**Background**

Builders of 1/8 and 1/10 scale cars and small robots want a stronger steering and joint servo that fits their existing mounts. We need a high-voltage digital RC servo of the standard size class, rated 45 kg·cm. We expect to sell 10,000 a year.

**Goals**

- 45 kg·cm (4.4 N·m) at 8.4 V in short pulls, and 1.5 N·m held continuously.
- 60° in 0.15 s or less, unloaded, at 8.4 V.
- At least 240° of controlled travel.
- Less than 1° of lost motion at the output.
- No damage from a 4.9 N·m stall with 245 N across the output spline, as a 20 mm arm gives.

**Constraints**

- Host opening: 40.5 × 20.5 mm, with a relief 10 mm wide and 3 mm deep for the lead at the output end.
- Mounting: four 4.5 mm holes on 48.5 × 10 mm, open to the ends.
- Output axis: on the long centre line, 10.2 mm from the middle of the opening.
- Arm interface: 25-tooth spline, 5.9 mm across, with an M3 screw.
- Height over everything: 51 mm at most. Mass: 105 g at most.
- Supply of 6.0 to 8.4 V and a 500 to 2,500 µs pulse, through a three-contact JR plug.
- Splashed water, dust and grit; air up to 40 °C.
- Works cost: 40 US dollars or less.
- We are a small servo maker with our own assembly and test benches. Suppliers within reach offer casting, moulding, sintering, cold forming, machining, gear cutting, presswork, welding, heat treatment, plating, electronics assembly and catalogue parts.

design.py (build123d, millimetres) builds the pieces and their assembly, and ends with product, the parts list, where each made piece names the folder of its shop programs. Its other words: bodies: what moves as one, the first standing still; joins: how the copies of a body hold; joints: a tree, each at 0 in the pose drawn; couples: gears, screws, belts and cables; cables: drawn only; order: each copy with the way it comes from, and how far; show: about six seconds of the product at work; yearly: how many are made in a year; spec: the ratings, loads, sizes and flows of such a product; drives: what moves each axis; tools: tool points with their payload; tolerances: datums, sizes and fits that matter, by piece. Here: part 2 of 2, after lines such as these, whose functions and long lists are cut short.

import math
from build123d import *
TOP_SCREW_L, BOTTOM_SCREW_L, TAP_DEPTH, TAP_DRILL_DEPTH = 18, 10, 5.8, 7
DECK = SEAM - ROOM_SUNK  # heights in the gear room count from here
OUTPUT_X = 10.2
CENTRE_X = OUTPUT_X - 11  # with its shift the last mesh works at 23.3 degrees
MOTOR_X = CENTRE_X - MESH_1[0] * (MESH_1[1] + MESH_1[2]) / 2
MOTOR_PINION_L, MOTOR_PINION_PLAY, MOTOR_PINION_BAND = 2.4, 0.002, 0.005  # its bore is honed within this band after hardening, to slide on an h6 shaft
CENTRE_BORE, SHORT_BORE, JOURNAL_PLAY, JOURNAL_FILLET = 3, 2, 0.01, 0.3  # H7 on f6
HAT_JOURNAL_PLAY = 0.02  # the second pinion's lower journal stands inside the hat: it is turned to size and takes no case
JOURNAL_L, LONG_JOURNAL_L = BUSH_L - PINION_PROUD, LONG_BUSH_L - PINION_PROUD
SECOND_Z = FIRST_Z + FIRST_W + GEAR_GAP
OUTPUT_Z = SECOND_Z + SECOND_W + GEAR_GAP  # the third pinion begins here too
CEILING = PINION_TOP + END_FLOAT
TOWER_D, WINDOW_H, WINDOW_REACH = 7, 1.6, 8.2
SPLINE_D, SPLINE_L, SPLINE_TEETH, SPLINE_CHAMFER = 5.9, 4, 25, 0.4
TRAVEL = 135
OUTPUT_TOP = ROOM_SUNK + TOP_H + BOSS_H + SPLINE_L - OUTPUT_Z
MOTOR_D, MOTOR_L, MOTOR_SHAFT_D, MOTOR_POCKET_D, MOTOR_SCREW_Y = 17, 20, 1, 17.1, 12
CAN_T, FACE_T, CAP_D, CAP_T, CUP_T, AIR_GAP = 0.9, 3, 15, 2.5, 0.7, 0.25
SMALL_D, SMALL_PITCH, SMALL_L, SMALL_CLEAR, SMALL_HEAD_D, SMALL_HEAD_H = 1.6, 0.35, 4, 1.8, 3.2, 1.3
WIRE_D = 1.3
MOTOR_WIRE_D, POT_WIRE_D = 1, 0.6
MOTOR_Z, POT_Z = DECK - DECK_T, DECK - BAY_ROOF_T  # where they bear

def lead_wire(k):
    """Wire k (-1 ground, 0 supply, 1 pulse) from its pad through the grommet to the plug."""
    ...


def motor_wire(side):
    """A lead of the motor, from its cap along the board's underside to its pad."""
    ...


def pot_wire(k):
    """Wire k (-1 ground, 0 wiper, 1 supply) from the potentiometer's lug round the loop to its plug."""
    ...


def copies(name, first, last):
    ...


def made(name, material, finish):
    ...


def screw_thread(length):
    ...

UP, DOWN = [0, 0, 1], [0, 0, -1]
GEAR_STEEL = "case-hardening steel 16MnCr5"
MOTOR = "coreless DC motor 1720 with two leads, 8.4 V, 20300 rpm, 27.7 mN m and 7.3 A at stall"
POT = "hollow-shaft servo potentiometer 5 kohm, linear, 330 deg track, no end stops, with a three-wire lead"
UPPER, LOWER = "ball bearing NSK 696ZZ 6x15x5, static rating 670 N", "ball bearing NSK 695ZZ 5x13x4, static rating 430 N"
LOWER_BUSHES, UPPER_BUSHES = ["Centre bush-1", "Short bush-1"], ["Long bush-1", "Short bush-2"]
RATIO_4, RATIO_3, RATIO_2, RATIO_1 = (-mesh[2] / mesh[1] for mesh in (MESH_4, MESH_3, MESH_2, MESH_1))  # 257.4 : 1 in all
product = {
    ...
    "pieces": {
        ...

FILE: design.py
        **made("Second wheel", GEAR_STEEL, "steel"),
        **made("First pinion", GEAR_STEEL, "steel"),
        **made("First wheel", GEAR_STEEL, "steel"),
        **made("Motor pinion", GEAR_STEEL, "steel"),
        **made("Centre bush", "phosphor bronze", "bronze"),
        **made("Long bush", "phosphor bronze", "bronze"),
        **made("Short bush", "phosphor bronze", "bronze"),
        **made("Control board", "FR4", "green"),
        **made("Thermal pad", "silicone", "light blue silicone"),  # a soft, ceramic-filled gap pad
        **made("Insulator", "PET", "white plastic"),
        **made("Grommet", "rubber NBR", "black rubber"),
        "Upper bearing inner ring": {"bought": UPPER, "material": "bearing steel", "finish": "steel", "grams": 1.1},
        "Upper bearing outer ring": {"bought": UPPER, "material": "bearing steel", "finish": "steel", "grams": 2.6},
        "Lower bearing inner ring": {"bought": LOWER, "material": "bearing steel", "finish": "steel", "grams": 0.7},
        "Lower bearing outer ring": {"bought": LOWER, "material": "bearing steel", "finish": "steel", "grams": 1.7},
        "Motor stator": {"bought": MOTOR, "material": "steel", "finish": "nickel", "grams": 19,
                         "threads": [{"male": False, "d": SMALL_D, "pitch": SMALL_PITCH, "from": [0, side * MOTOR_SCREW_Y / 2, 0], "to": [0, side * MOTOR_SCREW_Y / 2, AIR_GAP - FACE_T]} for side in (-1, 1)]},
        "Motor rotor": {"bought": MOTOR, "material": "steel", "finish": "copper", "grams": 3},
        "Potentiometer body": {"bought": POT, "material": "PBT-GF30", "finish": "black plastic", "grams": 1},
        "Potentiometer shaft": {"bought": POT, "material": "acetal (POM)", "finish": "white plastic", "grams": 0.1},
        "Sensor socket": {"bought": "JST BM03B-SRSS-TB socket, 3 poles at 1.0", "material": "PA6", "finish": "white plastic", "grams": 0.08},
        "Sensor plug": {"bought": "JST SHR-03V-S plug, 3 poles at 1.0, crimped to the potentiometer's lead", "material": "PBT-GF30", "finish": "white plastic", "grams": 0.05},
        "Motor dowel": {"bought": "ISO2338 2x4"},
        "Plug": {"bought": "JR servo plug on a 22 AWG ribbon lead, 3 crimp sockets at 2.54 for ground, 8.4 V and pulse", "material": "PA6", "finish": "black plastic", "grams": 0.6},
        "Seam seal": {"bought": "O-ring NBR, cord 0.5, stretched round the lip from a bore of 30", "material": "rubber NBR", "finish": "black rubber"},
        "Shaft seal": {"bought": "ORING 6x0.8", "material": "rubber NBR"},
        "Screw seal": {"bought": "ORING 2x0.5", "material": "rubber NBR"},
        "Top screw": {"bought": "socket head screw M2x18, A2, plain head", "material": "stainless steel 304", "finish": "stainless steel", "threads": screw_thread(TOP_SCREW_L)},
        "Bottom screw": {"bought": "socket head screw M2x10, A2, knurled head", "material": "stainless steel 304", "finish": "stainless steel", "threads": screw_thread(BOTTOM_SCREW_L)},
        "Small screw": {"bought": "ISO7045 M1.6x4"},
    },
    "bodies": {
        "case": ["Middle case-1"],
        "output": ["Output gear-1", "Upper bearing inner ring-1", "Lower bearing inner ring-1", "Potentiometer shaft-1"],
        "third gear": ["Third pinion-1", "Third wheel-1"],
        "second gear": ["Second pinion-1", "Second wheel-1"],
        "first gear": ["First pinion-1", "First wheel-1"],
        "rotor": ["Motor rotor-1", "Motor pinion-1"],
    },
    "joins": [
        # Each wheel is pressed up to a shoulder; the stub teeth carry the torque. The first is welded only at the star's tips, clear of the bush it runs on
        *[[f"{stage} wheel-1", f"{stage} pinion-1", "weld"] for stage in ("First", "Second", "Third")],  # pressed while soft, laser welded round the star, hardened as one
        ["Motor pinion-1", "Motor rotor-1", "glue"],  # retaining compound
        *[[piece, "Middle case-1", "press"] for piece in (*LOWER_BUSHES, "Lower bearing outer ring-1", "Motor dowel-1")],
        *[[piece, "Top case-1", "press"] for piece in (*UPPER_BUSHES, "Upper bearing outer ring-1")],
        ["Potentiometer shaft-1", "Output gear-1", "press"],
        ["Sensor socket-1", "Control board-1", "solder"],
        ["Sensor plug-1", "Sensor socket-1", "press"],
    ],
    "tolerances": {
        "Motor pinion": {"datums": [[(MOTOR_SHAFT_D + MOTOR_PINION_PLAY) / 2, 0, MOTOR_PINION_L / 2]],
                         "features": [{"at": [0, 0, MOTOR_PINION_L / 2], "d": MOTOR_SHAFT_D + MOTOR_PINION_PLAY, "size": [0, MOTOR_PINION_BAND], "ra": 0.8}]},
        "Second pinion": {"features": [{"at": [0, 0, -JOURNAL_L / 2], "d": SHORT_BORE - HAT_JOURNAL_PLAY, "size": "h8", "ra": 0.8}]},
    },
    "joints": [
        {"name": "output", "type": "hinge", "on": "case", "moves": "output", "at": [OUTPUT_X, 0, DECK + CEILING], "axis": UP, "range": [-TRAVEL, TRAVEL]},
        {"name": "third gear", "type": "hinge", "on": "case", "moves": "third gear", "at": [CENTRE_X, 0, DECK + CEILING], "axis": UP},
        {"name": "second gear", "type": "hinge", "on": "case", "moves": "second gear", "at": [MOTOR_X, 0, DECK + CEILING], "axis": UP},
        {"name": "first gear", "type": "hinge", "on": "case", "moves": "first gear", "at": [CENTRE_X, 0, DECK + SECOND_Z], "axis": UP},
        {"name": "rotor", "type": "hinge", "on": "case", "moves": "rotor", "at": [MOTOR_X, 0, MOTOR_Z], "axis": UP},
    ],
    "couples": [
        {"follows": "third gear", "drive": "output", "ratio": RATIO_4, "between": ["Third pinion-1", "Output gear-1"]},
        {"follows": "second gear", "drive": "third gear", "ratio": RATIO_3, "between": ["Second pinion-1", "Third wheel-1"]},
        {"follows": "first gear", "drive": "second gear", "ratio": RATIO_2, "between": ["First pinion-1", "Second wheel-1"]},
        {"follows": "rotor", "drive": "first gear", "ratio": RATIO_1, "between": ["Motor pinion-1", "First wheel-1"]},
    ],
    # Lead and bridge leave the stalled motor 6.9 A and 26 mN m; the greased train passes 0.74 of it, which is 4.9 N m at the spline.
    # Unloaded, 60 degrees take 0.127 s. The rated torque takes 1.5 A and 2.7 W of heat to hold, 2.1 A and 5 W to lift; peak is for 0.6 s.
    "drives": [{"joint": "output", "by": ["Motor stator-1", "Motor rotor-1"], "rated": 1.5, "peak": 4.9, "speed": 473, "brake": False}],
    "tools": [{"on": "Output gear-1", "at": [OUTPUT_X, 0, DECK + OUTPUT_Z + OUTPUT_TOP], "payload_kg": 22.5}],
    # Supply: 6.0 to 8.4 V, 7 A at stall, from the receiver through the red and brown wires to J1 and the H-bridge Q1 to Q4, back through the shunt R13.
    # Logic: 3.3 V, 10 mA, from the regulator U2 to the controller U1 and the potentiometer.
    # Motor: driven by the H-bridge; its red and black leads are soldered to the pads M1 on the board's open side.
    # Potentiometer: three wires to the socket J2, its wiper to an analogue input of U1. Command pulse: the orange wire to J1 and U1.
    # There is no brake, fuse or stop button: the host cuts the supply. The program of U1, which is not part of this design, holds the current in R13
    # under 7 A, and after 0.6 s under 2.1 A, which the plug bears. From it and the thermistor R11 it reckons the winding's heat and keeps that under 125 C.
    # If the wiper reads 0 V the output has been turned off the track: it is driven back the way it left, and after a cold start not at all.
    "cables": [
        *[{"d": WIRE_D, "finish": f"{colour} plastic", "through": lead_wire(k)} for k, colour in ((-1, "#4a2420"), (0, "#b3221f"), (1, "#d9762a"))],
        *[{"d": MOTOR_WIRE_D, "finish": f"{colour} plastic", "through": motor_wire(side)} for side, colour in ((-1, "black"), (1, "red"))],
        *[{"d": POT_WIRE_D, "finish": f"{colour} plastic", "through": pot_wire(k)} for k, colour in ((-1, "black"), (0, "white"), (1, "red"))],
    ],
    "order": [  # all screws go in with thread locker, the M2 at 0.15 N m; the train is greased and the upper seam gets flange sealant before the top case goes on
        {"put": ["Middle case-1"]},
        {"put": [*LOWER_BUSHES, "Motor dowel-1"], "from": UP, "travel": 12},
        {"put": ["Lower bearing inner ring-1", "Lower bearing outer ring-1"], "from": UP, "travel": 12},
        {"group": "motor", "steps": [{"put": ["Motor stator-1", "Motor rotor-1"]}, {"put": ["Motor pinion-1"], "from": UP, "travel": 5}]},
        {"put": ["@motor"], "from": DOWN, "travel": 30},
        {"put": copies("Small screw", 1, 2), "from": UP, "travel": 14},
        {"group": "first gear", "steps": [{"put": ["First pinion-1"]}, {"put": ["First wheel-1"], "from": DOWN, "travel": 4}]},
        {"put": ["@first gear"], "path": [[TOWER_D / 2, 0, 0], [0, 0, 10]]},
        {"put": ["Output gear-1"], "from": UP, "travel": 20},
        {"group": "second gear", "steps": [{"put": ["Second wheel-1"]}, {"put": ["Second pinion-1"], "from": UP, "travel": 6}]},
        {"put": ["@second gear"], "from": UP, "travel": 24},
        {"group": "third gear", "steps": [{"put": ["Third pinion-1"]}, {"put": ["Third wheel-1"], "from": UP, "travel": 8}]},
        {"put": ["@third gear"], "from": UP, "travel": 26},
        {"group": "top", "steps": [{"put": ["Top case-1"]}, {"put": [*UPPER_BUSHES, "Shaft seal-1"], "from": DOWN, "travel": 16},
                                   {"put": ["Upper bearing inner ring-1", "Upper bearing outer ring-1"], "from": DOWN, "travel": 16}]},
        {"put": ["@top"], "from": UP, "travel": 22},
        {"put": copies("Screw seal", 5, 8), "from": UP, "travel": 5},
        {"put": copies("Top screw", 1, 4), "from": UP, "travel": 20},
        {"put": ["Potentiometer body-1", "Potentiometer shaft-1"], "from": DOWN, "travel": 20},  # with the flat of the D-shaft in view
        {"put": copies("Small screw", 3, 4), "from": DOWN, "travel": 20},
        {"group": "board", "steps": [{"put": ["Control board-1"]}, {"put": ["Sensor socket-1"], "from": UP, "travel": 5}, {"put": ["Sensor plug-1"], "from": UP, "travel": 5}]},
        {"put": ["@board"], "from": DOWN, "travel": 12},
        {"put": copies("Small screw", 5, 6), "from": DOWN, "travel": 8},
        {"put": ["Seam seal-1"], "from": DOWN, "travel": 10},
        {"group": "cover", "steps": [{"put": ["Bottom cover-1"]}, {"put": ["Insulator-1"], "from": UP, "travel": 10}, {"put": ["Thermal pad-1"], "from": UP, "travel": 10}]},
        {"put": ["Grommet-1"], "from": [1, 0, 0], "travel": 10},  # threaded on the lead before that is soldered
        {"put": ["@cover"], "from": DOWN, "travel": 12},
        {"put": copies("Screw seal", 1, 4), "from": DOWN, "travel": 5},
        {"put": copies("Bottom screw", 1, 4), "from": DOWN, "travel": 14},
        {"put": ["Plug-1"], "from": UP, "travel": 10},  # it comes crimped to the lead and goes in with the board
    ],
    "show": [{"move": {"output": angle}, "seconds": seconds} for angle, seconds in ((45, 0.6), (-45, 0.9), (TRAVEL, 1.4), (-TRAVEL, 2), (0, 1.1))],
    "spec": {"grams": 96,
             "volts": 8.4, "loads": [{"joint": "output", "newton_metres": 4.9},
                                     {"on": "Output gear-1", "newtons": 245, "way": [0, 1, 0], "at": [OUTPUT_X, 0, DECK + OUTPUT_Z + OUTPUT_TOP - SPLINE_L / 2]}]},
}
